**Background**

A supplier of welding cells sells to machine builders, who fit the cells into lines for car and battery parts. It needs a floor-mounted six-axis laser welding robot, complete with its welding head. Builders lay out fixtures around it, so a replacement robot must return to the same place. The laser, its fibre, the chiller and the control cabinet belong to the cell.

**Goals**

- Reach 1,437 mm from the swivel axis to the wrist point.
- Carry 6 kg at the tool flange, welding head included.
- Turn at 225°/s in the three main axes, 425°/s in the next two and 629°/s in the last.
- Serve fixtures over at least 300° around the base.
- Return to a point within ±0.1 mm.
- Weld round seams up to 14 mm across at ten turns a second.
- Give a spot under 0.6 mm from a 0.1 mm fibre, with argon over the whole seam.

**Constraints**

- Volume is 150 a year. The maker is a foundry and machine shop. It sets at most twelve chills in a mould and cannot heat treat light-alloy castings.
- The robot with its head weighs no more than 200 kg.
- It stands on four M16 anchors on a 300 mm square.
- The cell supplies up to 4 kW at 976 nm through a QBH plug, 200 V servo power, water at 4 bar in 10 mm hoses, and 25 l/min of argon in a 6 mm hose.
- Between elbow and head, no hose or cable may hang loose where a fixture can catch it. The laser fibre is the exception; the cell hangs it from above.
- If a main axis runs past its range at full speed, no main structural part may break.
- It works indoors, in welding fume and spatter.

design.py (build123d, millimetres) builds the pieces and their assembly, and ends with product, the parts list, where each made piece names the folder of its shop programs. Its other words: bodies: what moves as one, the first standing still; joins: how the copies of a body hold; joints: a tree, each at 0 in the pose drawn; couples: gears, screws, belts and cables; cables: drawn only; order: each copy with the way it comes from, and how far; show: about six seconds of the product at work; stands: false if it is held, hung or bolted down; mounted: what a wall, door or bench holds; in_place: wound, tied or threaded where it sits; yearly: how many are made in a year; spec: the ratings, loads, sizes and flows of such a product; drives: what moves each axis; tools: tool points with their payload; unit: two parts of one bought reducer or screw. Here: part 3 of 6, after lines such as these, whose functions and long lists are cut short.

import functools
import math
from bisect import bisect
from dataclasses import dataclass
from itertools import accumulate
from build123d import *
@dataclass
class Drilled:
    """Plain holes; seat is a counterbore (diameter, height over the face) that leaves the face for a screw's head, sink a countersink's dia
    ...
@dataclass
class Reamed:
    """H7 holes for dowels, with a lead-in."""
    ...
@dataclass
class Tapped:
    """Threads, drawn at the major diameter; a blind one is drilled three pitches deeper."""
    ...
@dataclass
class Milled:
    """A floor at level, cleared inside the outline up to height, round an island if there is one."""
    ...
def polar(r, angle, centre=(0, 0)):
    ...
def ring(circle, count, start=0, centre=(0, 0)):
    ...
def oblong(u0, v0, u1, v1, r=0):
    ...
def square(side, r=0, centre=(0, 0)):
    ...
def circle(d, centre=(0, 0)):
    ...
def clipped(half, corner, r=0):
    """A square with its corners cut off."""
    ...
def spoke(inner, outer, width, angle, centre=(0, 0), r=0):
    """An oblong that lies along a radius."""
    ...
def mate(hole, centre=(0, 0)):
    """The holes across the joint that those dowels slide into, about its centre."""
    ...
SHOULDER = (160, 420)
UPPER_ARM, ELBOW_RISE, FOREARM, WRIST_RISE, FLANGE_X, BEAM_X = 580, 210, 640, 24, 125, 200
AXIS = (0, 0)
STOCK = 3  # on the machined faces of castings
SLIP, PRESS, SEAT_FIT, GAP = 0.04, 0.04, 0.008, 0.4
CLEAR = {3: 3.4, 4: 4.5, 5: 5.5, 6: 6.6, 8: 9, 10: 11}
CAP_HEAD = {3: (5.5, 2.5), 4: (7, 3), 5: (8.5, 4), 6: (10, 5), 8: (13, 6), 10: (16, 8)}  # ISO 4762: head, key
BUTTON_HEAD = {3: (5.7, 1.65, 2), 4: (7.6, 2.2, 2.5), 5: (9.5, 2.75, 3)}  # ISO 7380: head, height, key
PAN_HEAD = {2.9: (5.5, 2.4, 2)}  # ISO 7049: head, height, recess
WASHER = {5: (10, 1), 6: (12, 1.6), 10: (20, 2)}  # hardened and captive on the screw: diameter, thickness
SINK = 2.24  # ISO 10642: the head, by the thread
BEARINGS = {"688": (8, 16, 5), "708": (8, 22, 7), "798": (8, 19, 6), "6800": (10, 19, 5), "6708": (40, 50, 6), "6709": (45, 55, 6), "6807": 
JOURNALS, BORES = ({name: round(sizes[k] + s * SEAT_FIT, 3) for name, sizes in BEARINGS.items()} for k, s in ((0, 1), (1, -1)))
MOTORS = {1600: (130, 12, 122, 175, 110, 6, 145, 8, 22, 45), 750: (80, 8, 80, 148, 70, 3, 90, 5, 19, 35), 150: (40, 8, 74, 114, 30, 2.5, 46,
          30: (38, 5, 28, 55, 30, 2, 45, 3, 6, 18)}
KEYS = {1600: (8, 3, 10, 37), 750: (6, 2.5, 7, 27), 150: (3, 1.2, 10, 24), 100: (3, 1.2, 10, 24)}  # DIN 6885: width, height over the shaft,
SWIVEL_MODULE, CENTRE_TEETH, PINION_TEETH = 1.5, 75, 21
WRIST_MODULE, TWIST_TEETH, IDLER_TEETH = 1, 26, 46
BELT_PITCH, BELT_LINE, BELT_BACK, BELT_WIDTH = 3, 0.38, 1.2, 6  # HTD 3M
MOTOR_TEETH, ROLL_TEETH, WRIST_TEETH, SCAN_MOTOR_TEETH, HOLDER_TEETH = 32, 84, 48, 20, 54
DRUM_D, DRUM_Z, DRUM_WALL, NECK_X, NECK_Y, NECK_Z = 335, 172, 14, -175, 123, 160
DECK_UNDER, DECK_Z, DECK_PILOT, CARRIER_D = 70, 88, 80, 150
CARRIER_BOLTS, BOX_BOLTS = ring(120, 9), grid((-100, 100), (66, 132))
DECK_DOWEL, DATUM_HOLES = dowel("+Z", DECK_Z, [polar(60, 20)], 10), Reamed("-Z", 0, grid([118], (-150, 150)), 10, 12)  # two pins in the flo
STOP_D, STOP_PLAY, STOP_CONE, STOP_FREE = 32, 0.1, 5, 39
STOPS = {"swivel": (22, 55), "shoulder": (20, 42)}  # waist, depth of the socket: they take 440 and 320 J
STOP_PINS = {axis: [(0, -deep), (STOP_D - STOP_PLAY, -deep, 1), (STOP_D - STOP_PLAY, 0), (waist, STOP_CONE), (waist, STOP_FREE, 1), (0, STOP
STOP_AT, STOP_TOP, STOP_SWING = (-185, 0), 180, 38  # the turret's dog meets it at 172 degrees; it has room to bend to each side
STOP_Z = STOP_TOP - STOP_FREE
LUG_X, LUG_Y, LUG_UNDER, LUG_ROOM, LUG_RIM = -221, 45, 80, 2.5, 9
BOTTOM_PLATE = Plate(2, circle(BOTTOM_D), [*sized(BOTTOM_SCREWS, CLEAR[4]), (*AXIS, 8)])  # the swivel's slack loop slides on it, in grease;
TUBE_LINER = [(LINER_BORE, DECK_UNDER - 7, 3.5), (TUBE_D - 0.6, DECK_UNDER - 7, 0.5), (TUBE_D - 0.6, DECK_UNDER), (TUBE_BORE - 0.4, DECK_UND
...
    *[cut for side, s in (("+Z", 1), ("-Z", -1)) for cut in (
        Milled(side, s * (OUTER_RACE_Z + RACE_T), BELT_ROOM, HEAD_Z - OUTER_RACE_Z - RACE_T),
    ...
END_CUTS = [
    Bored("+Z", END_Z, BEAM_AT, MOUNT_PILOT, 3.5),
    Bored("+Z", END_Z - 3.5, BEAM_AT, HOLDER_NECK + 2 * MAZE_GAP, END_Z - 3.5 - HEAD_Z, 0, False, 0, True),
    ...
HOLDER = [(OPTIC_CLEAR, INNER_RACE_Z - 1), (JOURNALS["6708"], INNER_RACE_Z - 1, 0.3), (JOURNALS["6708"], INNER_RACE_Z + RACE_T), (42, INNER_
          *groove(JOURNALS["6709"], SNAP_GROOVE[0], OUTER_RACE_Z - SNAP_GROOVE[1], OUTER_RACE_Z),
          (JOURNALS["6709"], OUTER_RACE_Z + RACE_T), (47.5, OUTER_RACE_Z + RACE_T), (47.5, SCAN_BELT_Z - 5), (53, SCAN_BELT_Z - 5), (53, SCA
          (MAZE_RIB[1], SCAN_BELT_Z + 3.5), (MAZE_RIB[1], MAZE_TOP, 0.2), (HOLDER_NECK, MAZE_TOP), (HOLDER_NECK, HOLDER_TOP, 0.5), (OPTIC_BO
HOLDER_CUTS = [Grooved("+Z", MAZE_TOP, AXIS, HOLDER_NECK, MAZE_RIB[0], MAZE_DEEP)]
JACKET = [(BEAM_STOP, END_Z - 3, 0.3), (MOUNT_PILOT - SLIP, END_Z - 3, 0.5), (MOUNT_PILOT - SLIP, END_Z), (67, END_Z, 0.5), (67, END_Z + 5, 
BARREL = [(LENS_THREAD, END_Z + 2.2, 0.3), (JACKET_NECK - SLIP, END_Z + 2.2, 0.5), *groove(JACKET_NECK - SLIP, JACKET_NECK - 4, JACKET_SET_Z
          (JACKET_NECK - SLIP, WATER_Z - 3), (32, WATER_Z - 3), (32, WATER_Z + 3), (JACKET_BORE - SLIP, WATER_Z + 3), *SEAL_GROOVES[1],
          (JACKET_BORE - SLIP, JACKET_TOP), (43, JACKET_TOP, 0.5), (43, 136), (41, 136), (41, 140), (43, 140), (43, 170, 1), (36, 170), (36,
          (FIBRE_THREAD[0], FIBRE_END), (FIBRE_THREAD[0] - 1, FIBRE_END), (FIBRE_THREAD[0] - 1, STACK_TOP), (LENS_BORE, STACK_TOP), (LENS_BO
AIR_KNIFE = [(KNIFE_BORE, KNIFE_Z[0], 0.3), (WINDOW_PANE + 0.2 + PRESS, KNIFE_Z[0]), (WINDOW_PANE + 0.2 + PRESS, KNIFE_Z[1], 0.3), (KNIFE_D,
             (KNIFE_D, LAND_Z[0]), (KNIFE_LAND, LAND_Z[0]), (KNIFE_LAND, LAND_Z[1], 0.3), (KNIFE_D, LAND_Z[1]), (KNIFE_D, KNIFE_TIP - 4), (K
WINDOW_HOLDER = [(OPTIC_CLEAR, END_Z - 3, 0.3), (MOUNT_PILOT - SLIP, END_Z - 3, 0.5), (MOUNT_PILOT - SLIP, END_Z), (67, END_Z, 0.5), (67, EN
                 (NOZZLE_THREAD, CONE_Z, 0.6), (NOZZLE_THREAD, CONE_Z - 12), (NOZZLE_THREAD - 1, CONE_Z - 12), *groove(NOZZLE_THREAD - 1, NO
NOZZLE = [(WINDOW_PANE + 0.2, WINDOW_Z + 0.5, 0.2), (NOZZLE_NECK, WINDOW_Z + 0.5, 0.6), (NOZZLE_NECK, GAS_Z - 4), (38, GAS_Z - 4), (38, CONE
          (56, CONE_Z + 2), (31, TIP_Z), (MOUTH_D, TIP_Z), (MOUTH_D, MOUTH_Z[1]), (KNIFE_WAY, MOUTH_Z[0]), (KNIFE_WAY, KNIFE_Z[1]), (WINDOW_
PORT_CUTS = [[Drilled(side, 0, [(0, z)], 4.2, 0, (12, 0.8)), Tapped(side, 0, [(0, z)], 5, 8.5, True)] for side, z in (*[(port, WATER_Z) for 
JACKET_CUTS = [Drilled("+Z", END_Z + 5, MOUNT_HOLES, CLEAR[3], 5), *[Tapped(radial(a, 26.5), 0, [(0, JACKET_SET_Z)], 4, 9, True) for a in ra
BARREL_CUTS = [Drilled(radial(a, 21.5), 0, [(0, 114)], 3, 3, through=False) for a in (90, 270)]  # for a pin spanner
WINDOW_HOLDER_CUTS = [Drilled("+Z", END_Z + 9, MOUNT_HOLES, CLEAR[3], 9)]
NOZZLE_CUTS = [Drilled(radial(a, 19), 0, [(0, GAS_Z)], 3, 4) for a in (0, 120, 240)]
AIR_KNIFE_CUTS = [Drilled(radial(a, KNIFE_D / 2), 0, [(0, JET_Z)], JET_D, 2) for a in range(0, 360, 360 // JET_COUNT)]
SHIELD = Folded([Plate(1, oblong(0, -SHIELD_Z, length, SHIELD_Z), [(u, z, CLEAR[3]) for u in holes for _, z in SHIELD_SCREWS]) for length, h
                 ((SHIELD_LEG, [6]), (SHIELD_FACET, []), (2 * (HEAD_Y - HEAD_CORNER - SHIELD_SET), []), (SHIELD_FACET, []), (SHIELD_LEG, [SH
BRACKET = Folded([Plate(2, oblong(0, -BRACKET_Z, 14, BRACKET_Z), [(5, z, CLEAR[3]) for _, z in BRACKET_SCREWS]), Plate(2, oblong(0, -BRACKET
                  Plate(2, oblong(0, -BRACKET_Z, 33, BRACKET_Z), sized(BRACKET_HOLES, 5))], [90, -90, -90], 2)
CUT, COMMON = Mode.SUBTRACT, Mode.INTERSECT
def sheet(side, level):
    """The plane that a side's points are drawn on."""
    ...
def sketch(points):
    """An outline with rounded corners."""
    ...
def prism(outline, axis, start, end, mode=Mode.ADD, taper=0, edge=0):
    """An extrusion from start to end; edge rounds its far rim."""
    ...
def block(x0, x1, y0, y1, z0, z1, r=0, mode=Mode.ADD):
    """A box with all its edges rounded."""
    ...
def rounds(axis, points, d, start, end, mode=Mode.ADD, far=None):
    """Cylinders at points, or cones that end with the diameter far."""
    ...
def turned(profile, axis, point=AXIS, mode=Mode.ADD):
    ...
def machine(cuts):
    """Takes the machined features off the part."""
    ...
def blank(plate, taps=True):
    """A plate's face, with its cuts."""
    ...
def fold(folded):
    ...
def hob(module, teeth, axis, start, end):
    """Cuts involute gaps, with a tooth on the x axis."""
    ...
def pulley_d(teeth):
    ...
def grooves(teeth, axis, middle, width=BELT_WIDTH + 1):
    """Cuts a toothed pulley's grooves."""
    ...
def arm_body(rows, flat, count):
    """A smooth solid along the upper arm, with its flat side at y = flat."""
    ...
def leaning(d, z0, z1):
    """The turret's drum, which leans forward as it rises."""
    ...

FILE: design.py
@functools.cache
def connector_box_casting():
    rear = SLOPE_FOOT.X + 0.5
    with BuildPart() as p:
        prism([(NECK_X + STOCK, 3 - NECK_Y), (NECK_X + STOCK, NECK_Y - 3), (-192, BOX_Y, 6), (rear, BOX_Y), (rear, -BOX_Y), (-192, -BOX_Y, 6)], "Z", BOX_FLOOR, NECK_Z + STOCK)
        block(rear, EARTH[0] + 12, BOX_Y - 5, BOX_Y + 10 + STOCK, BOX_FLOOR, 58, 2)
        prism([(NECK_X - BOX_FRONT, -116), (NECK_X - BOX_FRONT, 116), (-200, BOX_Y - BOX_WALL, 5), (-400, BOX_Y - BOX_WALL), (-400, BOX_WALL - BOX_Y), (-200, BOX_WALL - BOX_Y, 5)], "Z", BOX_FLOOR + BOX_WALL, NECK_Z - BOX_ROOF, CUT)
        for y in (-1, 1):  # the rim that the connector plate is screwed to
            prism(oblong(2, y * 151 - 5, SLOPE_LENGTH - 6, y * 151 + 5), SLOPE, -16, STOCK)
        prism(oblong(-50, -200, 200, 200), SLOPE, STOCK, 100, CUT)
        prism(oblong(-88, 28, 88, 120, 10), "X", NECK_X - 15, NECK_X + 10, CUT)
        prism(oblong(LUG_X - LUG_RIM, -LUG_Y - LUG_RIM, NECK_X + STOCK, LUG_Y + LUG_RIM, 2), "Z", LUG_UNDER - LUG_RIM, NECK_Z)  # the pocket that the base's lug lies in
        prism(oblong(LUG_X - LUG_ROOM, -LUG_Y - LUG_ROOM, NECK_X + 20, LUG_Y + LUG_ROOM, 8), "Z", LUG_UNDER - LUG_ROOM, STOP_Z + LUG_ROOM, CUT)
        prism(oblong(STOP_AT[0] - STOP_D / 2 - 4, -STOP_SWING, NECK_X + 20, STOP_SWING, 8), "Z", STOP_Z, NECK_Z + 10, CUT)
        for x, y in LID_CENTRES:
            prism(oblong(x - 24, y - 42, x + 24, y + 42, 8), "Z", NECK_Z - 15, NECK_Z + 10, CUT)
    return p.part


def make_connector_box():
    with BuildPart() as p:
        add(connector_box_casting())
        machine(BOX_CUTS)
    return p.part

@functools.cache
def turret_casting():
    inner = TURRET_D - 2 * TURRET_WALL
    with BuildPart() as cradle:
        add(leaning(TURRET_D, TURRET_Z, SHOULDER[1] + 8))
        prism(circle(TURRET_D - 1), "Z", TURRET_Z, RIM_Z + 10)
        prism(oblong(0, -176, 44, 176), "Z", TURRET_Z, RIM_Z + 10)
        prism([(177, TURRET_Z - 1), (177, RIM_Z, 3), (66, RIM_Z, 20), (24, 348, 80), (RING_LEFT + 3, 400, 60), (RING_LEFT, SHOULDER[1] + 6), (RING_RIGHT, SHOULDER[1] + 6), (RING_RIGHT, 300), (-84, FLOOR_Z + 8), (-200, FLOOR_Z), (-200, TURRET_Z - 1)], "X", -200, 300, COMMON)
        block(-200, BAY_X - 12, -200, 200, FLOOR_Z, 500, mode=CUT)
        block(-200, 90, -200, 118, FLOOR_Z, 500, mode=CUT)
    with BuildPart() as hollow:
        add(leaning(inner, FLOOR_Z, 500))
        prism(oblong(BAY_X, -150, 60, 177 - TURRET_WALL, 20), "Z", FLOOR_Z, 500)
        block(-300, 400, 177 - TURRET_WALL, 300, 0, 600, mode=CUT)
        block(-300, BAY_X, -300, 300, 0, 600, mode=CUT)
    with BuildPart() as bay:  # the cable space behind the axis, and its wing on the right
        prism(circle(TURRET_D - 1), "Z", FLOOR_Z - 1, BAY_Z + STOCK)
        block(-100, BAY_X, SIDE_Y + 1, -100, TURRET_Z, BAY_Z + STOCK)
        block(BAY_X, 300, -300, 300, 0, 600, mode=CUT)
        block(-300, 0, BAY_LEFT, 300, 0, 600, mode=CUT)
        prism([(0, BAY_LEFT - TURRET_WALL), (-149, BAY_LEFT - TURRET_WALL, 8), (-169, 40, 110), (-169, -40, 110), (-141, -102, 110), (-87, -149), (-87, SIDE_Y + TURRET_WALL, 6), (0, SIDE_Y + TURRET_WALL)], "Z", FLOOR_Z, 300, CUT)
    with BuildPart() as p:
        add(cradle.part)
        prism(oblong(40, 30, 172, 168, 14), "Z", 210, 252, taper=9, edge=4)
        prism([(150, 250), (200, 250), polar(RING_D / 2 - 0.5, -26, SHOULDER), (150, 400)], "Y", RING_RIGHT + 2, RING_LEFT - 4)
        add(hollow.part, mode=CUT)
        add(bay.part)
        block(BAY_X - 12, BAY_X, BAY_LEFT - TURRET_WALL, 170, FLOOR_Z - 1, BAY_Z - 1)
        block(-124, BAY_X - 6, BAY_LEFT - 5, 156, 225, BAY_Z - 2, 3)
        block(-114, BAY_X - 14, BAY_LEFT - 20, 146, 234, BAY_Z - 11, 4, CUT)
        block(-149, -100, BAY_LEFT - 5, TAB_Y, *TAB_Z, 3)
        prism([(-149, -TAB_Y, 4), (-98, -TAB_Y), (-98, -145), (-149, -96)], "Z", *TAB_Z)
        prism([(-100, SIDE_Y + 1, 12), (84, SIDE_Y + 1, 12), (140, -100), (-100, -60)], "Z", TURRET_Z + 0.5, FLOOR_Z + 0.5)
        prism([(-99, TURRET_Z + 1), (78, TURRET_Z + 1), (146, 203), (146, 238), *SIDE_OUTLINE[2:5], (-99, BAY_Z - 1)], "Y", SIDE_Y - STOCK, SIDE_Y + TURRET_WALL)
        prism(oblong(-76, 226, 88, 256, 12), "Y", SIDE_Y - 10, SIDE_Y + 20, CUT)
        prism([(140, 236), (194, 236, 4), (190, 270, 26), (140, 272)], "Y", SIDE_Y + 26, SIDE_Y + 2, edge=3)
        prism([(40, FLOOR_Z - 1), (180, FLOOR_Z - 1), (236, 372), (60, 420), (40, 340)], "Y", RING_RIGHT + 6, RING_RIGHT + 36)
        block(62, 81, RING_RIGHT + 0.5, RING_RIGHT + 12, FLOOR_Z - 5, 380, 3)  # the rib under the ring
        prism(oblong(70, FLOOR_Z, 168, 262, 14), "Y", RING_RIGHT - 5, RING_LEFT, CUT)
        turned([(0, RING_RIGHT - 0.5), (RING_D, RING_RIGHT - 0.5, 2), (RING_D, RING_LEFT - 0.5, 5), (0, RING_LEFT - 0.5)], "Y", SHOULDER)
        prism(square(130, 14, SHOULDER), "Y", RING_LEFT - 2, STOCK)
        block(SHOULDER[0] - 2, SHOULDER[0] + 34, -50, -8, 520, 548, 3)
        block(SHOULDER[0] - 52, SHOULDER[0] - 26, -40, -2, 498, 532, 3)
        prism(spoke(RING_D / 2 - 8, RING_D / 2 + 22, 24, 156, SHOULDER, 3), "Y", -44, -20)
        block(25, 60, -24, -10, 395, 445, 3)
        prism(circle(42, FLOOR_BOSS), "Z", FLOOR_Z - 1, FLOOR_BOSS_Z, edge=2)
        for angle in SHOULDER_LUGS:
            prism(spoke(RING_D / 2 - 10, SHOULDER_STOP_R + 18, LUG_WIDTH, angle, SHOULDER, 4), "Y", RING_RIGHT + 1, RING_RIGHT + 40, edge=3)
            prism(spoke(RING_D / 2 + 2, SHOULDER_STOP_R + 18, LUG_WIDTH, angle, SHOULDER, 4), "Y", RING_RIGHT + 1, LUG_TIP, edge=1)
        turned([(104, RING_WEB + 5), (104, 10), (0, 10), (0, RING_RIGHT - 2), (181, RING_RIGHT - 2), (181, RING_SEAT - STOCK), (RING_PILOT - 6, RING_SEAT - STOCK), (RING_PILOT - 6, RING_WEB - STOCK), (104, RING_WEB - STOCK)], "Y", SHOULDER, CUT)
        prism(oblong(-16, 217, 46, 251, 16), "X", 150, 230, CUT)
        prism(square(84, 10, (0, SWIVEL_MOTOR[1] + 1)), "Z", FLOOR_Z - 1, SWIVEL_MOTOR_Z + STOCK)
        for (place, top), foot in zip(EYES.items(), (222, FLOOR_Z - 1)):
            prism(circle(28, place), "Z", foot, top + STOCK)
        for x in (36, -48):
            block(x - 7, x + 7, 168, 182, 222, RIM_Z - 1 if x > 0 else BAY_Z + 2, 4)
        turned([(CASE_PILOT - 6, CASE_Z - STOCK), (236, CASE_Z - STOCK), (238, TURRET_Z - 1), (304, TURRET_Z - 1), (306, SKIRT_Z), (328, SKIRT_Z), (330, TURRET_Z + 1), (0, TURRET_Z + 1), (0, CHAMBER_Z - STOCK), (78, CHAMBER_Z - STOCK), (84, TURRET_Z - 1), (CASE_PILOT - 8, TURRET_Z - 1)], "Z")
        block(168, 192, -9, 9, DRUM_Z - 1, TURRET_Z + 8, 2)  # the dog that meets the stop, under the cam that trips the overrun switch
        prism([(170, -32), (183, -32), (189, -19), (189, 19), (183, 32), (170, 32)], "Z", STOP_TOP + 2, TURRET_Z + 1)
        rounds("Z", [AXIS], 58, CASE_Z, FLOOR_Z + 2, CUT)
        rounds("Z", [SWIVEL_MOTOR], 41, CHAMBER_Z, SWIVEL_MOTOR_Z + 5, CUT)
    return p.part


def make_turret():
    with BuildPart() as p:
        add(turret_casting())
        machine(TURRET_CUTS)
    return p.part


@functools.cache
def upper_arm_skin():
    with BuildPart() as p:
        add(arm_body(ARM_ROWS, ARM_IN, 40))
        turned([(0, HUB_FACE), (HUB_D - 2, HUB_FACE, 1.5), (HUB_D, ARM_IN), (HUB_D - 1, ARM_IN - 5, 2), (0, ARM_IN - 5)], "Y")
        turned([(0, ARM_IN + 1 + STOCK), (ELBOW_HUB_D - 14, ARM_IN + 1 + STOCK), (ELBOW_HUB_D - 12, ARM_IN), (ELBOW_HUB_D + 1, ARM_IN), (ELBOW_HUB_D, ARM_IN - 8, 2), (0, ARM_IN - 8)], "Y", (0, UPPER_ARM))
    return p.part


@functools.cache
def upper_arm_room():
    """The hollow of the beam, with its windows and the two ways for the harness."""
    rows = [(z, x0 + ARM_WALL, x1 - ARM_WALL, high - 2 * ARM_WALL - 2, power) for z, x0, x1, high, power in ARM_ROWS if 90 < z < 490]
    with BuildPart() as p:
        add(arm_body(rows, ARM_IN - ARM_WALL, 16))
        rounds("Y", ARM_COVER_SCREWS, 16, ARM_OUT, ARM_OUT + 17, CUT)
        for rear, y in ((32, ARM_STOP_Y - 8), (25, ARM_OUT)):  # the boss of the shoulder's stop
            prism(oblong(ARM_STOP_AT[0] - rear, 70, 70, ARM_STOP_AT[1] + 25, 25), "Y", ARM_IN, y, CUT)
        prism(spoke(-22, 22, 22, 0, ELBOW_BUMPER_AT, 10), "Y", ARM_IN, ARM_IN - BUMPER_BOSS, CUT)
        rounds("Y", ARM_WINDOWS, WINDOW_D, ARM_IN + 20, ARM_IN - 20)
        rounds("Y", ARM_WINDOWS, BACK_WINDOW_D, ARM_IN - 15, ARM_OUT - 22)
        prism(oblong(-52, 30, -8, 116, 18), "Y", -104, ARM_OUT - 22)
        prism(oblong(-52, 462, -8, 545, 18), "Y", -101, ARM_OUT - 22)
    return p.part


@functools.cache
def upper_arm_casting():
    with BuildPart() as p:
        add(upper_arm_skin())
        prism(circle(140), "Y", ARM_OUT - 10, HUB_FLOOR - 2, CUT, taper=1.5)
        rounds("Y", [(0, UPPER_ARM)], 146, HUB_FLOOR - 2, ARM_OUT - 10, CUT, 226)
        rounds("Y", CAP_SCREWS, 18, HUB_FLOOR, CAP_Y - STOCK, far=15)
        rounds("Y", [AXIS], 161, HUB_FACE, HUB_SEAT + STOCK, CUT, 159)
        add(upper_arm_room(), mode=CUT)
        prism(STOP_WELL, "Y", ARM_IN, ARM_STOP_Y, CUT)
        rounds("Y", [ARM_STOP_AT], STOP_D - 2 * STOCK, ARM_STOP_Y, ARM_STOP_Y - STOPS["shoulder"][1] + STOCK, CUT)
    return p.part


def make_upper_arm():
    with BuildPart() as p:
        add(upper_arm_casting())
        machine([CLAMPING_HOLES, *ARM_CUTS])
    return p.part


def inset(outline, wall):
    """An anticlockwise outline, moved in by wall."""
    out = []
    for k, p in enumerate(outline):
        here = Vector(p[:2])
        a, b = (here - Vector(outline[k - 1][:2])).normalized(), (Vector(outline[(k + 1) % len(outline)][:2]) - here).normalized()
        corner = here + Vector(-a.Y - b.Y, a.X + b.X) * (wall / (1 + a.dot(b)))
        out.append((corner.X, corner.Y, max(p[2] - math.copysign(wall, a.cross(b).Z), 2) if len(p) > 2 and p[2] else 0))
    return out


def lofted(sections, axis, mode=Mode.ADD):
    """Straight from one outline to the next; sections are (place, outline)."""
    add(Solid.make_loft([(sheet(axis, place) * sketch(outline)).outer_wire() for place, outline in sections], ruled=True), mode=mode)


@functools.cache
def elbow_casting():
    w = ELBOW_WALL
    with BuildPart() as room:
        lofted([(NECK_RIGHT + w, inset(NECK_NARROW, w)), (-18, inset(NECK, w)), (ELBOW_LEFT - w, inset(NECK, w))], "Y")
        prism(inset([(-10, -72), (-10, 86), (-150, 86), (-150, -62), (-118, -72, 12)], w - 1), "Y", ELBOW_BOX_RIGHT + w - 1, ELBOW_LEFT + 3 - w)
        block(-30, 20, ELBOW_BOX_RIGHT + w, ELBOW_LEFT - w - 5, 50, 78)
        rounds("Y", [AXIS], ELBOW_DRUM_D - 1, -100, STOCK, CUT)
        prism(oblong(MOTOR_BAY[0] - w + 1, -120, MOTOR_BAY[2] + w - 1, MOTOR_BAY[3] + w - 1, 16), "Y", -14, 100, CUT)
        block(40, 160, -70, 70, ELBOW_RISE - 58, ELBOW_RISE, mode=CUT)
        rounds("X", [ROLL], 146, 110, 160, CUT)
        turned([(0, BARREL_REAR - 20), (70, BARREL_REAR - 20), (70, CASSETTE_X), (CASSETTE_D + 2, CASSETTE_X, 3), (CASSETTE_D + 2, 116), (130, 138), (130, 170, 3), (ROLL_PILOT - 6, 170), (ROLL_PILOT - 6, ROLL_SEAT + STOCK), (139, ROLL_SEAT + STOCK), (139, 230), (0, 230)], "X", ROLL)
        block(ROLL_BELT_X - 12, ROLL_BELT_X + 4.5, -38, 42, 100, 180, 2)
        prism(inset(DUCT, w + 8), "Y", 44, DUCT_Y + 10)
        block(CASSETTE_FLOOR - 3, CASSETTE_FRONT + 3, TIE_SEAT + 1, ELBOW_LEFT - w - 0.5, 140, 203, 3)  # the ribbon's way into the cassette
        prism(inset(DUCT, w - 1), "Y", ELBOW_LEFT - 2, DUCT_Y + 11)
        rounds("Y", DUCT_SCREWS, DUCT_BOSS_D, ELBOW_LEFT - w + 2, DUCT_Y + 20, CUT)
        block(LEAD_TIE[0] - 8, LEAD_TIE[0] + 8, TIE_SEAT - 14, TIE_SEAT, LEAD_TIE[1] - 7, LEAD_TIE[1] + 12, 2, CUT)
        rounds("Y", NECK_HOLES, 14, ELBOW_LEFT - 16, ELBOW_LEFT, CUT)
        rounds("X", BOX_SCREWS, 14, -160, ELBOW_BACK + 18, CUT)
        block(ROLL_MOTOR_X + 2, 160, 54, 70, 52, 122, mode=CUT)
        block(ROLL_MOTOR_X - 18, ROLL_MOTOR_X + STOCK, 37, 70, 60, 104, 2, CUT)
        prism(oblong(-15, 57, 57, 117, 6), "X", ROLL_MOTOR_X + STOCK + 0.5, 175)
        prism(circle(43, ROLL_MOTOR), "X", 40, ROLL_MOTOR_X - MOTORS[150][3] - 2.5, edge=3)
        prism(square(43, 9, ROLL_MOTOR), "X", 50, 28, edge=2)
        rounds("Y", [NECK_WINDOW], 40, NECK_RIGHT - 5, NECK_RIGHT + 12)
        prism(oblong(-106, -30, -76, 30, 8), "Y", ELBOW_LEFT - 10, BOX_LEFT + 10)
        prism(oblong(156, 184, 168, 224, 5), "Y", 50, BARREL_LEFT + 10)
        rounds("Y", [CONDUIT], 36, -110, -36)
    with BuildPart() as p:
        lofted([(NECK_RIGHT, NECK_NARROW), (-20, NECK)], "Y")
        prism(NECK, "Y", -20, ELBOW_LEFT, edge=9)
        prism(ELBOW_BOX, "Y", ELBOW_BOX_RIGHT, ELBOW_LEFT + 2, edge=6)
        turned([(0, ELBOW_RIGHT), (ELBOW_DRUM_D, ELBOW_RIGHT, 1), (ELBOW_DRUM_D, STOCK), (0, STOCK)], "Y")
        turned([(0, BARREL_REAR - STOCK), (122, BARREL_REAR - STOCK, 3), (122, 112), (BARREL_D - 12, 135), (BARREL_D - 6, 135, 2), (BARREL_D - 4, 203), (BARREL_D, 204), (BARREL_D, BARREL_FACE + STOCK), (0, BARREL_FACE + STOCK)], "X", ROLL)
        prism(inset(DUCT, 0), "Y", 41, DUCT_Y + STOCK)
        for x in sorted({x for x, _ in TOOL_PAD}):
            block(x - 8, x + 8, -44, 44, ELBOW_RISE + 52, ELBOW_RISE + 84 + STOCK, 2)
        prism(BARREL_COVER.outline, "Y", 64, BARREL_LEFT + STOCK)
        prism(BARREL_TAIL, "Y", 40, 64)
        prism(BOX_COVER.outline, "Y", BOX_LEFT - 2, BOX_LEFT + STOCK)
        rounds("Y", CLIP_HOLES[1].points[1:], 16, -40, NECK_RIGHT)
        block(178, 196, -86, -70, 201, 219, 3)
        prism(CONDUIT_BOSS, "Y", -29, CONDUIT_Y, edge=3)
        prism(HATCH.outline, "X", ELBOW_FRONT - 12, HATCH_X + STOCK)
        for angle in ELBOW_LUGS:
            prism(circle(24, polar(ELBOW_STOP_R, angle)), "Y", -30, ELBOW_RIGHT - 2, edge=3)
        prism(oblong(*MOTOR_BAY, 11), "Y", STOCK, 100, CUT)
        add(room.part, mode=CUT)
        turned([(0, -90), (130, -90), (130, ELBOW_SEAT - STOCK), (64, ELBOW_SEAT - STOCK), (64, 10), (0, 10)], "Y", mode=CUT)
    return p.part


def make_elbow_housing():
    with BuildPart() as p:
        add(elbow_casting())
        machine([*ELBOW_CUTS, LEAD_GLAND])
    return p.part


@functools.cache
def forearm_casting():
    w = FORE_WALL
    flank = lambda d: [(200, -110), (720, -110), (720, NOSE_IN - d), (556 - d / 2, NOSE_IN - d, 14), (536 - d / 2, BEAM_IN - 1 - d, 14), (200, BEAM_IN - 1 - d)]
    trough = lambda d: [(0, ROOT_FACE - d), (TROUGH_D + 2 * d, ROOT_FACE - d), (TROUGH_D + 2 * d, 380), (66 + 2 * d, 490), (0, 490)]
    with BuildPart() as room:
        prism(BEAM_ROOM, "Y", BEAM_OUT - 10, 0)
        prism(flank(w + 4), "Z", -80, 120, COMMON)
        turned(trough(w), "X", mode=CUT)
        rounds("X", [AXIS], 104, 200, ROOT_FACE, CUT)
        prism([*oblong(ROOT_X + 6.5, ROOF_UNDER + w + 0.5, ROOF_X - w, ROOF_Z - w - 0.3, 4)[:3], (ROOT_X + 6.5, ROOF_Z - w - 0.3, 15)], "Y", -70, ROOF_Y - w, edge=2)
        prism(oblong(ROOT_X + 5, -12, 237, 12, 4), "Z", 20, 60)
        rounds("Y", COVER_SCREWS, 10, BEAM_OUT - 20, BEAM_OUT + 16, CUT)
        for axis, points in WRIST_PLATE_SCREWS.items():
            rounds("Y", points, 13, WRIST_MOTOR_Y[axis] - STOCK, -30, CUT)
        rounds("Y", GUIDE_SCREWS, 14, BEAM_IN - 17, -30, CUT)
        rounds("Y", [*COUPLERS, BOND_AT], 14, COUPLER_Y - STOCK, -30, CUT)
    with BuildPart() as p:
        prism(BEAM, "Y", BEAM_OUT - STOCK, 0)
        prism(flank(0), "Z", -80, 120, COMMON)
        fillet(p.edges().filter_by_position(Axis.Y, NOSE_IN - 1, 0).filter_by(Axis.Z, reverse=True), BEAM_BLEND)
        rounds("Y", [BEND], 2 * NOSE_R + 1, NOSE_IN - BEAM_BLEND - 2, NOSE_IN)
        prism([(ROOT_X + 1, ROOF_UNDER), (ROOF_X, ROOF_UNDER, ROOF_BLEND + 1), (ROOF_X, ROOF_Z, ROOF_BLEND + 1), (ROOT_X + 1, ROOF_Z, 20)], "Y", BEAM_IN - BEAM_BLEND - 3, ROOF_Y, edge=ROOF_BLEND)
        prism([(240, -52), (322, -52, 40), (512, -26), (500, -16), (312, 10), (240, 10)], "Y", BEAM_IN - 14, BEAM_IN - 0.5)
        prism([(240, -52), (322, -52, 40), (404, -40), (404, -35), (322, -44, 40), (240, -44)], "Y", BEAM_IN - 2, -22)
        prism([(ROOF_X - 4, BEAM_IN - 4), (ROOF_X + 13, BEAM_IN - 4), (ROOF_X + 13, BEAM_IN - 1.3), (ROOF_X - 0.3, BEAM_IN - 1.3, 12), (ROOF_X - 0.3, BEAM_IN + 12), (ROOF_X - 4, BEAM_IN + 12)], "Z", ROOF_UNDER + ROOF_BLEND + 2, ROOF_Z - BEAM_BLEND - 1)
        rounds("Y", GUIDE_SCREWS, 20, BEAM_IN - BEAM_BLEND - 3, BEAM_IN + STOCK)
        prism(circle(13, (FOREARM - 4, -NOSE_R - 2)), "Y", -84, -68, edge=2)
        revolve(Plane.XY * sketch([(ROOT_X - STOCK, 0), (ROOT_X - STOCK, 82), (221, 82, 2), (222, 75, 2), (246, 74, 12), (ROOT_FACE, 52, 10), (ROOT_FACE, 0)]), Axis.X)
        turned(trough(0), "X", mode=CUT)
        rounds("X", [AXIS], TROUGH_D + 0.5, ROOT_FACE - 1, ROOT_FACE + 2)
        add(room.part, mode=CUT)
        rounds("X", [AXIS], SHAFT_D - 6, 200, ROOT_FACE + 3, CUT)
        rounds("Y", [BEND], NOSE_BORE - 6, -80, -50, CUT)
    return p.part


def make_forearm():
    with BuildPart() as p:
        add(forearm_casting())
        machine(FOREARM_CUTS)
    return p.part


@functools.cache
def wrist_casting():
    with BuildPart() as p:
        prism(WRIST_SIDE, "Y", WRIST_RIGHT - STOCK, WRIST_LEFT + STOCK)
        prism(WRIST_RIB, "Y", WRIST_RIGHT - STOCK, WRIST_FLOOR + 3, edge=2)
        rounds("Y", [WRIST_BOSS], 14, WRIST_RIGHT - STOCK, WRIST_LEFT + STOCK)
        turned([(0, WRIST_REAR), (WRIST_D, WRIST_REAR, 3), (WRIST_D, WRIST_FACE + STOCK), (0, WRIST_FACE + STOCK)], "X", TWIST)
        prism([(u, WRIST_RISE + v, r) for u, v, r in LUGS], "X", WRIST_FACE + STOCK, WRIST_FACE - 16)
        block(WRIST_REAR + 0.2, WRIST_FACE - 1, WRIST_LEFT - 4, -8, -21, 6, 4)
        block(WRIST_REAR + 6, WRIST_REAR + 24, 30, WRIST_LUG_Y, WRIST_RISE - 28, WRIST_RISE + 28, 3)
        turned([(0, 50), (42, 50), (42, REAR_FLOOR + STOCK), (74, REAR_FLOOR + STOCK), (74, 110), (0, 110)], "X", TWIST, CUT)
    return p.part


def make_wrist_body():
    with BuildPart() as p:
        add(wrist_casting())
        machine(WRIST_CUTS)
    return p.part


COVER_SKIN = [(BEAM_OUT + STOCK, inset(BEAM, 0.1)), (BEAM_OUT - 12, inset(BEAM, 1)), (COVER_OUT, inset(BEAM, 8))]


@functools.cache
def forearm_cover_casting():
    rim = BEAM_OUT + STOCK
    with BuildPart() as room:
        lofted([(rim + 1, inset(BEAM, 4.2)), (BEAM_OUT - 11, inset(BEAM, 5.2)), (COVER_OUT + 4, inset(BEAM, 9.6))], "Y")
        rounds("Y", COVER_SCREWS, 11, rim + 2, COVER_OUT, CUT, 14)
    with BuildPart() as p:
        lofted(COVER_SKIN, "Y")
        add(room.part, mode=CUT)
    return p.part


def make_forearm_cover():
    with BuildPart() as p:
        add(forearm_cover_casting())
        machine(COVER_CUTS)
    return p.part


# ---------------------------------------------------------------- printed pieces
def make_base_cable_clamp():
    with BuildPart() as p:
        prism(oblong(-108, 31, 108, 57, 5), "X", COMB_X - COMB_T, COMB_X)
        for line, (d, y, _, _) in HARNESS.items():
            rounds("X", [(y, COMB_Z)], d - PINCH, COMB_X - COMB_T, COMB_X, CUT)
            if line in PLUGGED:
                block(COMB_X - COMB_T, COMB_X, y - 0.4 * d, y + 0.4 * d, COMB_Z, 60, mode=CUT)
        rounds("X", COMB_SCREWS, CLEAR[5], COMB_X - COMB_T, COMB_X, CUT)
    return p.part


def make_turret_cable_clamp():
    with BuildPart() as p:
        prism(oblong(-42, -29, 42, 29, 22), "Z", FLOOR_Z, FLOOR_Z + COMB_T)
        for line, (d, _, _, place) in HARNESS.items():
            rounds("Z", [place], d - PINCH, FLOOR_Z, FLOOR_Z + COMB_T, CUT)
            if line in PLUGGED:
                with Locations(Pos(*place, FLOOR_Z) * Rot(0, 0, {"power": 90, "signal": 235, "head": 275}[line])):
                    Box(40, 0.8 * d, COMB_T, align=(Align.MIN, Align.CENTER, Align.MIN), mode=CUT)
        rounds("Z", RISER_SCREWS, CLEAR[4], FLOOR_Z, FLOOR_Z + COMB_T, CUT)
    return p.part


def make_tube_liner():
    return spun(TUBE_LINER, "Z")


def make_spring_bush():
    with BuildPart() as fingers:
        for angle in range(0, 360, 90):
            prism(spoke(GUARD_D / 2, BARB_D, 14, angle), "X", BUSH_X, ROOT_FACE + 1)
        turned(BUSH_FINGERS, "X", mode=COMMON)
    with BuildPart() as lands:  # between the fingers; they centre the bush and take the spring's side load
        for angle in range(45, 360, 90):
            prism(spoke(GUARD_BORE / 2 + 0.2, BARB_D, 16, angle), "X", BUSH_X - 1, ROOT_FACE + 1)
        turned([(0, BUSH_X - 1), (SHAFT_BORE - 0.2, BUSH_X - 1, 1), (SHAFT_BORE - 0.2, ROOT_FACE + 1), (0, ROOT_FACE + 1)], "X", mode=COMMON)
    with BuildPart() as p:
        turned(SPRING_BUSH, "X")
        add([fingers.part, lands.part])
        for angle in GUARD_FINS:
            prism(spoke(GUARD_D / 2 - 0.5, SHAFT_BORE / 2 - 0.25, 3, angle), "X", BARREL_REAR + 3, BARREL_REAR + 20)
    return p.part


def make_lead_cassette():
    with BuildPart() as p:
        turned(CASSETTE, "X")
        prism(oblong(CASSETTE_ROOM / 2 - 8, -23, CASSETTE_D, 0), "X", CASSETTE_FLOOR, CASSETTE_FRONT, CUT)
        prism(oblong(CASSETTE_ROOM / 2, -18, CASSETTE_D / 2 - 0.1, 1, 0.6), "X", CASSETTE_FLOOR - 2, CASSETTE_FRONT + 1)  # the tongue that leads the ribbon in
        rounds("X", CASSETTE_SCREWS, 2.2, CASSETTE_X, CASSETTE_FLOOR, CUT)
    return p.part


def make_duct_cover():
    with BuildPart() as room:
        prism(inset(DUCT, 4), "Y", DUCT_Y - 1, DUCT_TOP - 4, edge=9)
        rounds("Y", DUCT_SCREWS, 14, DUCT_Y - 1, DUCT_TOP, CUT)  # the bosses rise to the roof, so the screws' wells are shut off from the duct
    with BuildPart() as p:
        prism(inset(DUCT, 0.3), "Y", DUCT_Y, DUCT_TOP, edge=13)
        add(room.part, mode=CUT)
        machine([Drilled("+Y", DUCT_Y + 8, DUCT_SCREWS, CLEAR[4], 8, (8, 20))])
    return p.part

# ---------------------------------------------------------------- sheet metal
def flat(plate):
    with BuildPart() as p:
        extrude(blank(plate), plate.t, dir=(0, 0, 1))
    return p.part


def bent(folded):
    with BuildPart() as p:
        fold(folded)
    return p.part


def make_bottom_plate():
    return flat(BOTTOM_PLATE)


def make_box_lid():
    return flat(BOX_LID)


def make_bay_cover():
    return flat(BAY_COVER)


def make_side_cover():
    return flat(SIDE_COVER)


def make_arm_cover():
    return flat(ARM_COVER)


def make_hub_cap():
    return flat(HUB_CAP)


def make_hatch():
    return flat(HATCH)


def make_elbow_lid():
    return flat(ELBOW_LID)


def make_motor_plate():
    return flat(MOTOR_PLATE)


def make_gear_cover():
    return flat(GEAR_COVER)


def make_inlet_cover():
    return flat(INLET_COVER)


def make_neck_cover():
    return flat(NECK_COVER)


def make_box_cover():
    return flat(BOX_COVER)


def make_barrel_cover():
    return flat(BARREL_COVER)


def make_cap_shim():
    return flat(CAP_SHIM)


def make_cartridge_shim():
    return flat(CARTRIDGE_SHIM)


def make_connector_plate():
    return bent(CONNECTOR_PLATE)


def make_head_shield():
    return bent(SHIELD)


def make_side_bracket():
    return bent(BRACKET)


def make_battery_board():
    with BuildPart() as p:
        prism(oblong(-BOARD_SIZE[0] / 2, -BOARD_SIZE[1] / 2, BOARD_SIZE[0] / 2, BOARD_SIZE[1] / 2), "Z", 0, 1.6)
        rounds("Z", BOARD_HOLES, 3.2, 0, 1.6, CUT)
        rounds("Z", [(CELL_AT[0] + u, CELL_AT[1] + v) for u, v in CELL_PEGS], 2.64, 0, 1.6, CUT)
    return p.part


# ---------------------------------------------------------------- turned pieces
def spun(profile, axis, cuts=()):
    with BuildPart() as p:
        turned(profile, axis)
        machine(cuts)
    return p.part


def make_cable_tube():
    return spun(CABLE_TUBE, "Z")


def make_centre_gear():
    with BuildPart() as p:
        turned(CENTRE_GEAR, "Z")
        machine(CENTRE_GEAR_CUTS)
        hob(SWIVEL_MODULE, CENTRE_TEETH, "Z", GEAR_Z, GEAR_Z + GEAR_WIDTH)
    return p.part


def make_swivel_pinion():
    with BuildPart() as p:
        turned(PINION, "Z")
        machine([PINION_KEYWAY, *PINION_CUTS])
        hob(SWIVEL_MODULE, PINION_TEETH, "Z", GEAR_Z - 1, GEAR_Z + GEAR_WIDTH + 1)
    return p.part


def make_hollow_shaft():
    return spun(HOLLOW_SHAFT, "X", HOLLOW_SHAFT_CUTS)


def make_roll_pulley():
    with BuildPart() as p:
        turned(ROLL_PULLEY, "X")
        grooves(ROLL_TEETH, "X", ROLL_BELT_X)
        machine(ROLL_PULLEY_CUTS)
    return p.part


def make_swivel_stop():
    return spun(STOP_PINS["swivel"], "Z")


def make_shoulder_stop():
    return spun(STOP_PINS["shoulder"], "Z")


def make_bearing_nut():
    return spun(BEARING_NUT, "X", BEARING_NUT_CUTS)


def make_flange_nut():
    return spun(FLANGE_NUT, "X", FLANGE_NUT_CUTS)


def make_wrist_cap():
    return spun(WRIST_CAP, "X", WRIST_CAP_CUTS)


def make_flange():
    return spun(FLANGE, "X", FLANGE_CUTS)


def wrist_gear(profile, teeth, cuts=()):
    with BuildPart() as p:
        turned(profile, "Y")
        machine(cuts)
        hob(WRIST_MODULE, teeth, "Y", *WRIST_GEAR_Y)
    return p.part


def make_twist_shaft():
    return wrist_gear(TWIST_SHAFT, TWIST_TEETH, TWIST_FLATS)


def make_idler_pin():
    return spun(IDLER_PIN, "Y", IDLER_PIN_CUTS)


def make_idler():
    return wrist_gear(IDLER, IDLER_TEETH)


def make_pinion_gear():
    return wrist_gear(PINION_GEAR, TWIST_TEETH)


def make_cartridge():
    return spun(CARTRIDGE, "Y", CARTRIDGE_CUTS)


def make_plate_holder():
    with BuildPart() as p:
        turned(HOLDER, "Z")
        grooves(HOLDER_TEETH, "Z", SCAN_BELT_Z)
        machine(HOLDER_CUTS)
    return p.part


def make_water_jacket():
    return spun(JACKET, "Z", [*JACKET_CUTS, *PORT_CUTS[0], *PORT_CUTS[1]])


def make_barrel():
    return spun(BARREL, "Z", BARREL_CUTS)


def make_window_holder():
    return spun(WINDOW_HOLDER, "Z", [*WINDOW_HOLDER_CUTS, *PORT_CUTS[2]])


def make_nozzle():
    return spun(NOZZLE, "Z", NOZZLE_CUTS)


def make_air_knife():
    return spun(AIR_KNIFE, "Z", AIR_KNIFE_CUTS)


# ---------------------------------------------------------------- pieces milled from the solid
def milled(outline, axis, start, end, cuts):
    with BuildPart() as p:
        prism(outline, axis, start, end)
        machine(cuts)
    return p.part


def make_elbow_stop():
    with BuildPart() as p:
        prism(ELBOW_STOP, "Z", -CORE_HIGH, TENON_HIGH)
        machine(ELBOW_STOP_CUTS)
        chamfer(p.faces().sort_by(Axis.Z)[-1].outer_wire().edges(), TENON_LEAD)
    return p.part


def make_spring_clamp():
    return milled(GRIP, "X", -GRIP_T / 2, GRIP_T / 2, GRIP_CUTS)


def make_clamp_base():
    return milled(GRIP_BASE, "X", REAR_GRIP_X - GRIP_T / 2, BARREL_REAR, GRIP_BASE_CUTS)


def make_spring_guide():
    return milled(GUIDE, "X", -GUIDE_T / 2, GUIDE_T / 2, GUIDE_CUTS)


def make_adapter():
    return milled(ADAPTER, "X", FLANGE_X, HEAD_REAR, ADAPTER_CUTS)


def make_head_body():
    return milled(END_PLAN, "Z", -HEAD_Z, HEAD_Z, HEAD_CUTS)


def make_end_plate():
    return milled(END_PLAN, "Z", HEAD_Z, END_Z, END_CUTS)


# ---------------------------------------------------------------- bought parts, to their catalogue sizes
@functools.cache
def screw(kind, m, length):
    with BuildPart() as p:
        if kind == "ISO4762":
            (head, key), high = CAP_HEAD[m], m
            turned([(0, -length), (m, -length, m / 10), (m, 0), (head, 0), (head, high, m / 10), (0, high)], "Z")
        elif kind == "captive":
            (head, key), (washer, t) = CAP_HEAD[m], WASHER[m]
            high = t + m
            turned([(0, t - length), (m, t - length, m / 10), (m, 0), (washer, 0), (washer, t), (head, t), (head, high, m / 10), (0, high)], "Z")
        elif kind == "ISO10642":
            high, key = 0, BUTTON_HEAD[m][2]
            turned([(0, -length), (m, -length, m / 10), (m, m * (1 - SINK) / 2), (m * SINK, 0), (0, 0)], "Z")
        elif kind == "ISO7380":
            head, high, key = BUTTON_HEAD[m]
            turned([(0, -length), (m, -length, m / 10), (m, 0), (head, 0), (head, 0.15 * high), (0.85 * head, 0.6 * high), (0.55 * head, high), (0, high)], "Z")
        elif kind == "TAPPING":
            head, high, key = PAN_HEAD[m]
            turned([(0, -length), (m, -length, m / 10), (m, 0), (head, 0), (head, high, 0.8), (0, high)], "Z")
        else:
            high, key = 0, m / 2
            turned([(0, -length), (m, -length, m / 10), (m, 0), (0, 0)], "Z")
        prism(ring(key / math.cos(math.radians(30)), 6), "Z", high - 0.5 * min(high or m, m), high, CUT)
    return p.part


def race(d, start, end, gap=0, rise=6):
    s = math.copysign(gap / 2, end - start)
    return [(d + gap, start - s), (d + rise + gap, start - s), (d + rise + gap, end + s), (d + gap, end + s)]


def motor_holes(watts):
    _, flange, _, _, _, _, holes, m, _, _ = MOTORS[watts]
    return [Tapped("-Z", 0, ring(holes, 2, 45), m, flange, True)] if watts in (100, 150) else [Drilled("+Z", flange, ring(holes, 2 if watts == 30 else 4, 45), CLEAR[m], flange)]


@functools.cache
def stator(watts):
    """An AC servo from its flange, at z = 0, to the end of the windings."""
    side, flange, end, _, pilot, high, holes, m, shaft, _ = MOTORS[watts]
    with BuildPart() as p:
        prism(clipped(side / 2 - 0.5, side / 6, 1), "Z", flange, end)
        if watts == 1600:
            for turn in range(0, 360, 90):
                with Locations(Rot(0, 0, turn) * Pos(side / 2, 0, (flange + end) / 2 - 4)):
                    Box(6, 62, end - flange - 34, mode=CUT)
        rounds("Z", ring(holes, 4, 45), CAP_HEAD[m][0] + 2.5, flange, end, CUT)
        prism(square(side, side / 16), "Z", 0, flange)
        rounds("Z", [AXIS], pilot - SLIP, -high, 0)
        if watts == 750:  # the power socket
            block(-14, 14, -52, -30, end - 32, end - 6, 3)
        turned([(0, -high), (shaft + GAP, -high), (shaft + GAP, flange), (side * 0.55 + GAP, flange), (side * 0.55 + GAP, end - 4), (0, end - 4)], "Z", mode=CUT)
        machine(motor_holes(watts))
    return p.part


@functools.cache
def rotor(watts):
    side, flange, end, _, _, high, _, _, shaft, out = MOTORS[watts]
    with BuildPart() as p:
        turned([(0, -out), (shaft, -out, 0.5), (shaft, flange + GAP / 2), (side * 0.55, flange + GAP / 2), (side * 0.55, end - 4 - GAP / 2), (0, end - 4 - GAP / 2)], "Z")
        if watts in KEYS:
            width, over, start, stop = KEYS[watts]
            prism(oblong(-width / 2, -stop, width / 2, -start, width / 2), "X", 0, shaft / 2 + over)
        else:
            block(shaft / 2 - shaft / 16, shaft, -shaft, shaft, -out, -high - 2, mode=CUT)  # the flat that drives
    return p.part


@functools.cache
def motor_end(watts):
    """The brake and the encoder, with the sockets on its -y side; the 100 W motors have flying leads instead."""
    side, _, start, end, _, _, holes, m, _, _ = MOTORS[watts]
    with BuildPart() as p:
        if watts == 1600:
            turned([(0, start), (106, start), (106, start + 12, 3), (98, start + 12), (96, end, 5), (0, end)], "Z")
            block(-20, 20, -66, -30, start + 14, end - 1, 3)
        else:
            prism(clipped(side / 2 - 0.5, side / 6, 1), "Z", start, start + (end - start) * 0.62)
            rounds("Z", ring(holes, 4, 45), CAP_HEAD[m][0] + 2.5, start, end, CUT)
            prism(circle(side - 2), "Z", start + 2, end, edge=side / 20)
            if watts == 750:
                block(-14, 14, -52, -30, end - 30, end - 4, 3)
            elif watts != 100:
                block(-9, 9, -side / 2 - 5, -side / 3, start + 1, start + 15, 1.5)
    return p.part


def keyway(watts):
    """In a reducer's input gear, for the key of a motor whose flange lies at y = 0."""
    width, over, _, stop = KEYS[watts]
    return Milled("+Y", -stop - 1, spoke(0, MOTORS[watts][8] / 2 + over + 0.3, width, 0), stop)

REDUCER_HOLES = {
    "Swivel carrier": [Tapped("-Z", DECK_Z, CARRIER_BOLTS, 10, 22), mate(DECK_DOWEL)],
    "Swivel case": [Drilled("-Z", CASE_Z - 16, CASE_BOLTS, CLEAR[10], 16), mate(CASE_DOWEL)],
    "Swivel sleeve": [Tapped("+Z", GEAR_Z, GEAR_SCREWS, 5, 10)],
    "Shoulder case": [Drilled("-Y", RING_SEAT - 18, RING_BOLTS, CLEAR[6], 18), mate(RING_DOWEL, SHOULDER)],
    "Shoulder output": [Tapped("-Y", HUB_SEAT, HUB_BOLTS, 10, 20), mate(HUB_DOWEL)],
    "Shoulder input": [keyway(1600)],
    "Elbow case": [Tapped("-Y", ARM_IN + 1, ELBOW_RING, 5, 12), mate(ARM_DOWEL, (0, UPPER_ARM))],
    "Elbow carrier": [Tapped("+Y", ELBOW_SEAT, ELBOW_BOLTS, 6, 15), mate(ELBOW_DOWEL)],
    "Elbow input": [keyway(750)],
    "Roll case": [Drilled("+X", ROLL_SEAT + 12, ROLL_BOLTS, CLEAR[4], 12), mate(ROLL_DOWEL, ROLL)],
    "Roll output": [Tapped("+X", OUTPUT_X, ROOT_BOLTS, 6, 15), Reamed("+X", OUTPUT_X, ROOT_DOWEL.points, ROOT_DOWEL.d, 6)],
    "Roll input": [Milled(side, ROLL_SLEEVE / 2 - ROLL_FLAT, oblong(ROLL_SET_X - 4, -9, ROLL_SET_X + 4, 9), 1) for side in ("+Y", "+Z")],
    "Bend case": [Drilled("-Y", NOSE_SEAT - 10, NOSE_BOLTS, CLEAR[3], 10), mate(NOSE_DOWEL, BEND)],
    "Bend output": [Tapped("+Y", WRIST_RIGHT, WRIST_BOLTS, 4, 9), mate(WRIST_DOWEL)],
    "Bend input": [Milled(side, BEND_FLAT, square(10, 0, p), 1) for side, p in (("+X", (WRIST_BELT_Y["bend"] + 1, 0)), ("+Z", (0, WRIST_BELT_Y["bend"] + 1)))],
    "Hypoid pinion": [Tapped("-Y", CARTRIDGE_SEAT + 0.3, [AXIS], 4, 9)],
    "Hypoid ring": [Drilled(side, s * 38, [(RING_PIN_X, 0)], 4, 15) for side, s in (("+Y", 1), ("-Y", -1))],
}
REDUCERS = {
    "Swivel carrier": ("Z", [(SLEEVE_BORE, DECK_Z - 5), (DECK_PILOT - SLIP, DECK_Z - 5, 0.5), (DECK_PILOT - SLIP, DECK_Z), (CARRIER_D, DECK_Z), *race(CARRIER_D, 100, 110), *race(CARRIER_D, 134, 144), (CARRIER_D, 152), (SLEEVE_D + GAP, 152), *race(SLEEVE_D, 144, 134, GAP), (SLEEVE_D + GAP, 125), (SLEEVE_BORE, 125)]),
    "Swivel case": ("Z", [(CARRIER_D + GAP, 92), (190, 92, 1), (190, CASE_Z - 16), (226, CASE_Z - 16), (226, CASE_Z), (CASE_PILOT - 3 * SLIP, CASE_Z), (CASE_PILOT - 3 * SLIP, CASE_Z + 4, 0.5), (CARRIER_D + GAP, CASE_Z + 4), *race(CARRIER_D, 144, 134, GAP), *race(CARRIER_D, 110, 100, GAP)]),
    "Swivel sleeve": ("Z", [(SLEEVE_BORE, 125.2), (SLEEVE_D, 125.2), *race(SLEEVE_D, 134, 144), (SLEEVE_D, GEAR_Z, 0.5), (SLEEVE_BORE, GEAR_Z, 0.5)]),
    "Shoulder case": ("Y", [(140 + GAP, RING_WEB - 1), (RING_PILOT - SLIP, RING_WEB - 1, 0.5), (RING_PILOT - SLIP, RING_SEAT), (183, RING_SEAT), (183, RING_SEAT - 18), (160, RING_SEAT - 18), (160, -66), (140 + GAP, -66), *race(140, -60, -52, GAP), *race(140, -32, -24, GAP)]),
    "Shoulder output": ("Y", [(36 + GAP, -18), (140, -18), *race(140, -24, -32), *race(140, -52, -60), (140, HUB_SEAT, 0.5), (HUB_PILOT - SLIP, HUB_SEAT), (HUB_PILOT - SLIP, HUB_SEAT - 4, 0.5), (0, HUB_SEAT - 4), (0, -62), (36 + GAP, -62), *race(36, -58, -50, GAP)]),
    "Shoulder input": ("Y", [(MOTORS[1600][8], -10, 0.5), (36, -10), *race(36, -50, -58), (36, -61.8), (0, -61.8), (0, -46), (MOTORS[1600][8], -46)]),
    "Elbow case": ("Y", [(106 + GAP, -22), (ELBOW_CASE_D, -22, 0.5), (ELBOW_CASE_D, ARM_IN + 1), (ELBOW_PILOT - SLIP, ARM_IN + 1), (ELBOW_PILOT - SLIP, ARM_IN - 3, 0.5), (0, ARM_IN - 3), (0, -72), (106 + GAP, -72), *race(106, -64, -57, GAP), *race(106, -35, -28, GAP)]),
    "Elbow carrier": ("Y", [(32 + GAP, ELBOW_SEAT + 3.5), (MOTORS[750][4] - SLIP, ELBOW_SEAT + 3.5, 0.5), (MOTORS[750][4] - SLIP, ELBOW_SEAT), (106, ELBOW_SEAT), *race(106, -28, -35), *race(106, -57, -64), (106, -71.8), (0, -71.8), (0, -55), (32 + GAP, -55), *race(32, -50, -42, GAP)]),
    "Elbow input": ("Y", [(MOTORS[750][8], -8, 0.5), (32, -8), *race(32, -42, -50), (32, -54.8), (0, -54.8), (0, -36), (MOTORS[750][8], -36)]),
    "Roll case": ("X", [(ROLL_SLEEVE + GAP, 171), (ROLL_PILOT - SLIP, 171, 0.5), (ROLL_PILOT - SLIP, ROLL_SEAT), (143, ROLL_SEAT), (143, ROLL_SEAT + 12), (122, ROLL_SEAT + 12), (122, 207), (100 + GAP, 207), *race(100, 202, 194, GAP), (100 + GAP, 176), (ROLL_SLEEVE + GAP, 176)]),
    "Roll output": ("X", [(OUTPUT_BORE, 188), (100, 188), *race(100, 194, 202), (100, OUTPUT_X, 0.5), (OUTPUT_BORE, OUTPUT_X, 0.5)]),
    "Roll input": ("X", [(64, ROLL_BELT_X - 3.5), (ROLL_SLEEVE, ROLL_BELT_X - 3.5, 0.5), (ROLL_SLEEVE, 176.2), (100, 176.2), (100, 187.8), (64, 187.8)]),
    "Bend case": ("Y", [(58 + GAP, -60), (NOSE_BORE - SLIP, -60, 0.5), (NOSE_BORE - SLIP, NOSE_SEAT), (80, NOSE_SEAT), (80, NOSE_SEAT - 10), (62, NOSE_SEAT - 10), (62, -82), (BEND_SLEEVE + GAP, -82), (BEND_SLEEVE + GAP, -78), (50 + GAP, -78), (50 + GAP, -72), (58 + GAP, -72), *race(58, -70, -66, GAP, 2)]),
    "Bend output": ("Y", [(14, WRIST_RIGHT + 2.5), (30 - SLIP, WRIST_RIGHT + 2.5, 0.5), (30 - SLIP, WRIST_RIGHT), (58, WRIST_RIGHT, 0.5), *race(58, -66, -70, 0, 2), (58, -71.8), (14, -71.8)]),
    "Bend input": ("Y", [(12, -72), (50, -72), (50, -77.8), (BEND_SLEEVE, -77.8), (BEND_SLEEVE, BEND_SLEEVE_END, 0.5), (BEND_SLEEVE_BORE, BEND_SLEEVE_END, 0.3), (BEND_SLEEVE_BORE, BEND_SLEEVE_END + 5), (16, BEND_SLEEVE_END + 5), (16, BEND_SLEEVE_END + 6), (12, BEND_SLEEVE_END + 6)]),
    "Hypoid pinion": ("Y", [(0, CARTRIDGE_SEAT + 0.3), (JOURNALS["708"], CARTRIDGE_SEAT + 0.3, 0.3), (JOURNALS["708"], WRIST_GEAR_Y[1]), (12, WRIST_GEAR_Y[1]), (12, -28), (10, PINION_TIP), (0, PINION_TIP)]),
    "Hypoid ring": ("X", [(GEAR_SEAT - PRESS, HYPOID_AT[0] + 6.5, 0.5), (76, HYPOID_AT[0] + 6.5, 1), (76, RING_X), (GEAR_SEAT - PRESS, RING_X, 0.2)]),
}


def reducer(name):
    """One part of a bought reducer."""
    axis, profile = REDUCERS[name]
    with BuildPart() as p:
        turned(profile, axis)
        machine(REDUCER_HOLES.get(name, ()))
    return p.part


@functools.cache
def sleeve(bore, d, length, chamfer=0.2):
    return spun([(bore, 0), (d, 0, chamfer), (d, length, chamfer), (bore, length)], "Z")


@functools.cache
def inner_ring(name):
    bore, d, width = BEARINGS[name]
    return spun([(bore, 0, 0.2), (split := round(bore + 0.32 * (d - bore), 1), 0), *race(split, width / 3, 2 * width / 3, 0, 1.5), (split, width), (bore, width, 0.2)], "Z")


@functools.cache
def outer_ring(name):
    bore, d, width = BEARINGS[name]
    return spun([((split := round(bore + 0.32 * (d - bore), 1)) + 0.1, 0), (d, 0, 0.3), (d, width, 0.3), (split + 0.1, width), *race(split, 2 * width / 3, width / 3, 0.1, 1.5)], "Z")


# teeth, bore, length of the hub; a set screw stands in the hub, over the key, or between the teeth
PULLEY_SIZES = {"Motor pulley": (MOTOR_TEETH, MOTORS[100][8], 6), "Bend pulley": (WRIST_TEETH, BEND_SLEEVE, 0), "Twist pulley": (WRIST_TEETH, JOURNALS["6800"], 0), "Scan pulley": (SCAN_MOTOR_TEETH, MOTORS[30][8], 0)}
PULLEY_SCREWS = {name: [Tapped(side, r, [(0, z)], 3, r - PULLEY_SIZES[name][1] / 2 + 0.5, True) for side in ("+X", "+Y")[:count]] for name, r, z, count in
                 (("Motor pulley", 9, 7.5, 1), ("Bend pulley", pulley_d(WRIST_TEETH) / 2, 0, 2), ("Twist pulley", pulley_d(WRIST_TEETH) / 2, 0, 2), ("Scan pulley", pulley_d(SCAN_MOTOR_TEETH) / 2, 0, 1))}


@functools.cache
def pulley(name):
    """An HTD 3M pulley about z = 0, with two flanges; the scan pulley has only the upper one, so that it drops into its belt."""
    teeth, bore, hub = PULLEY_SIZES[name]
    d, half = pulley_d(teeth), BELT_WIDTH / 2 + 0.5
    with BuildPart() as p:
        lower = [(d - 2, -half - 1), (d, -half)] if name == "Scan pulley" else [(d + 4, -half - 1), (d + 4, -half), (d, -half)]
        turned([(bore, -half - 1, 0.3), *lower, (d, half), (d + 4, half), (d + 4, half + 1), *([(18, half + 1), (18, half + 1 + hub)] if hub else []), (bore, half + 1 + hub, 0.3)], "Z")
        grooves(teeth, "Z", 0)
        if name == "Motor pulley":
            prism(spoke(0, bore / 2 + KEYS[100][1] + 0.2, KEYS[100][0] + SLIP / 2, 0), "Z", -half - 1, half + 1 + hub, CUT)
        machine(PULLEY_SCREWS.get(name, ()))
    return p.part
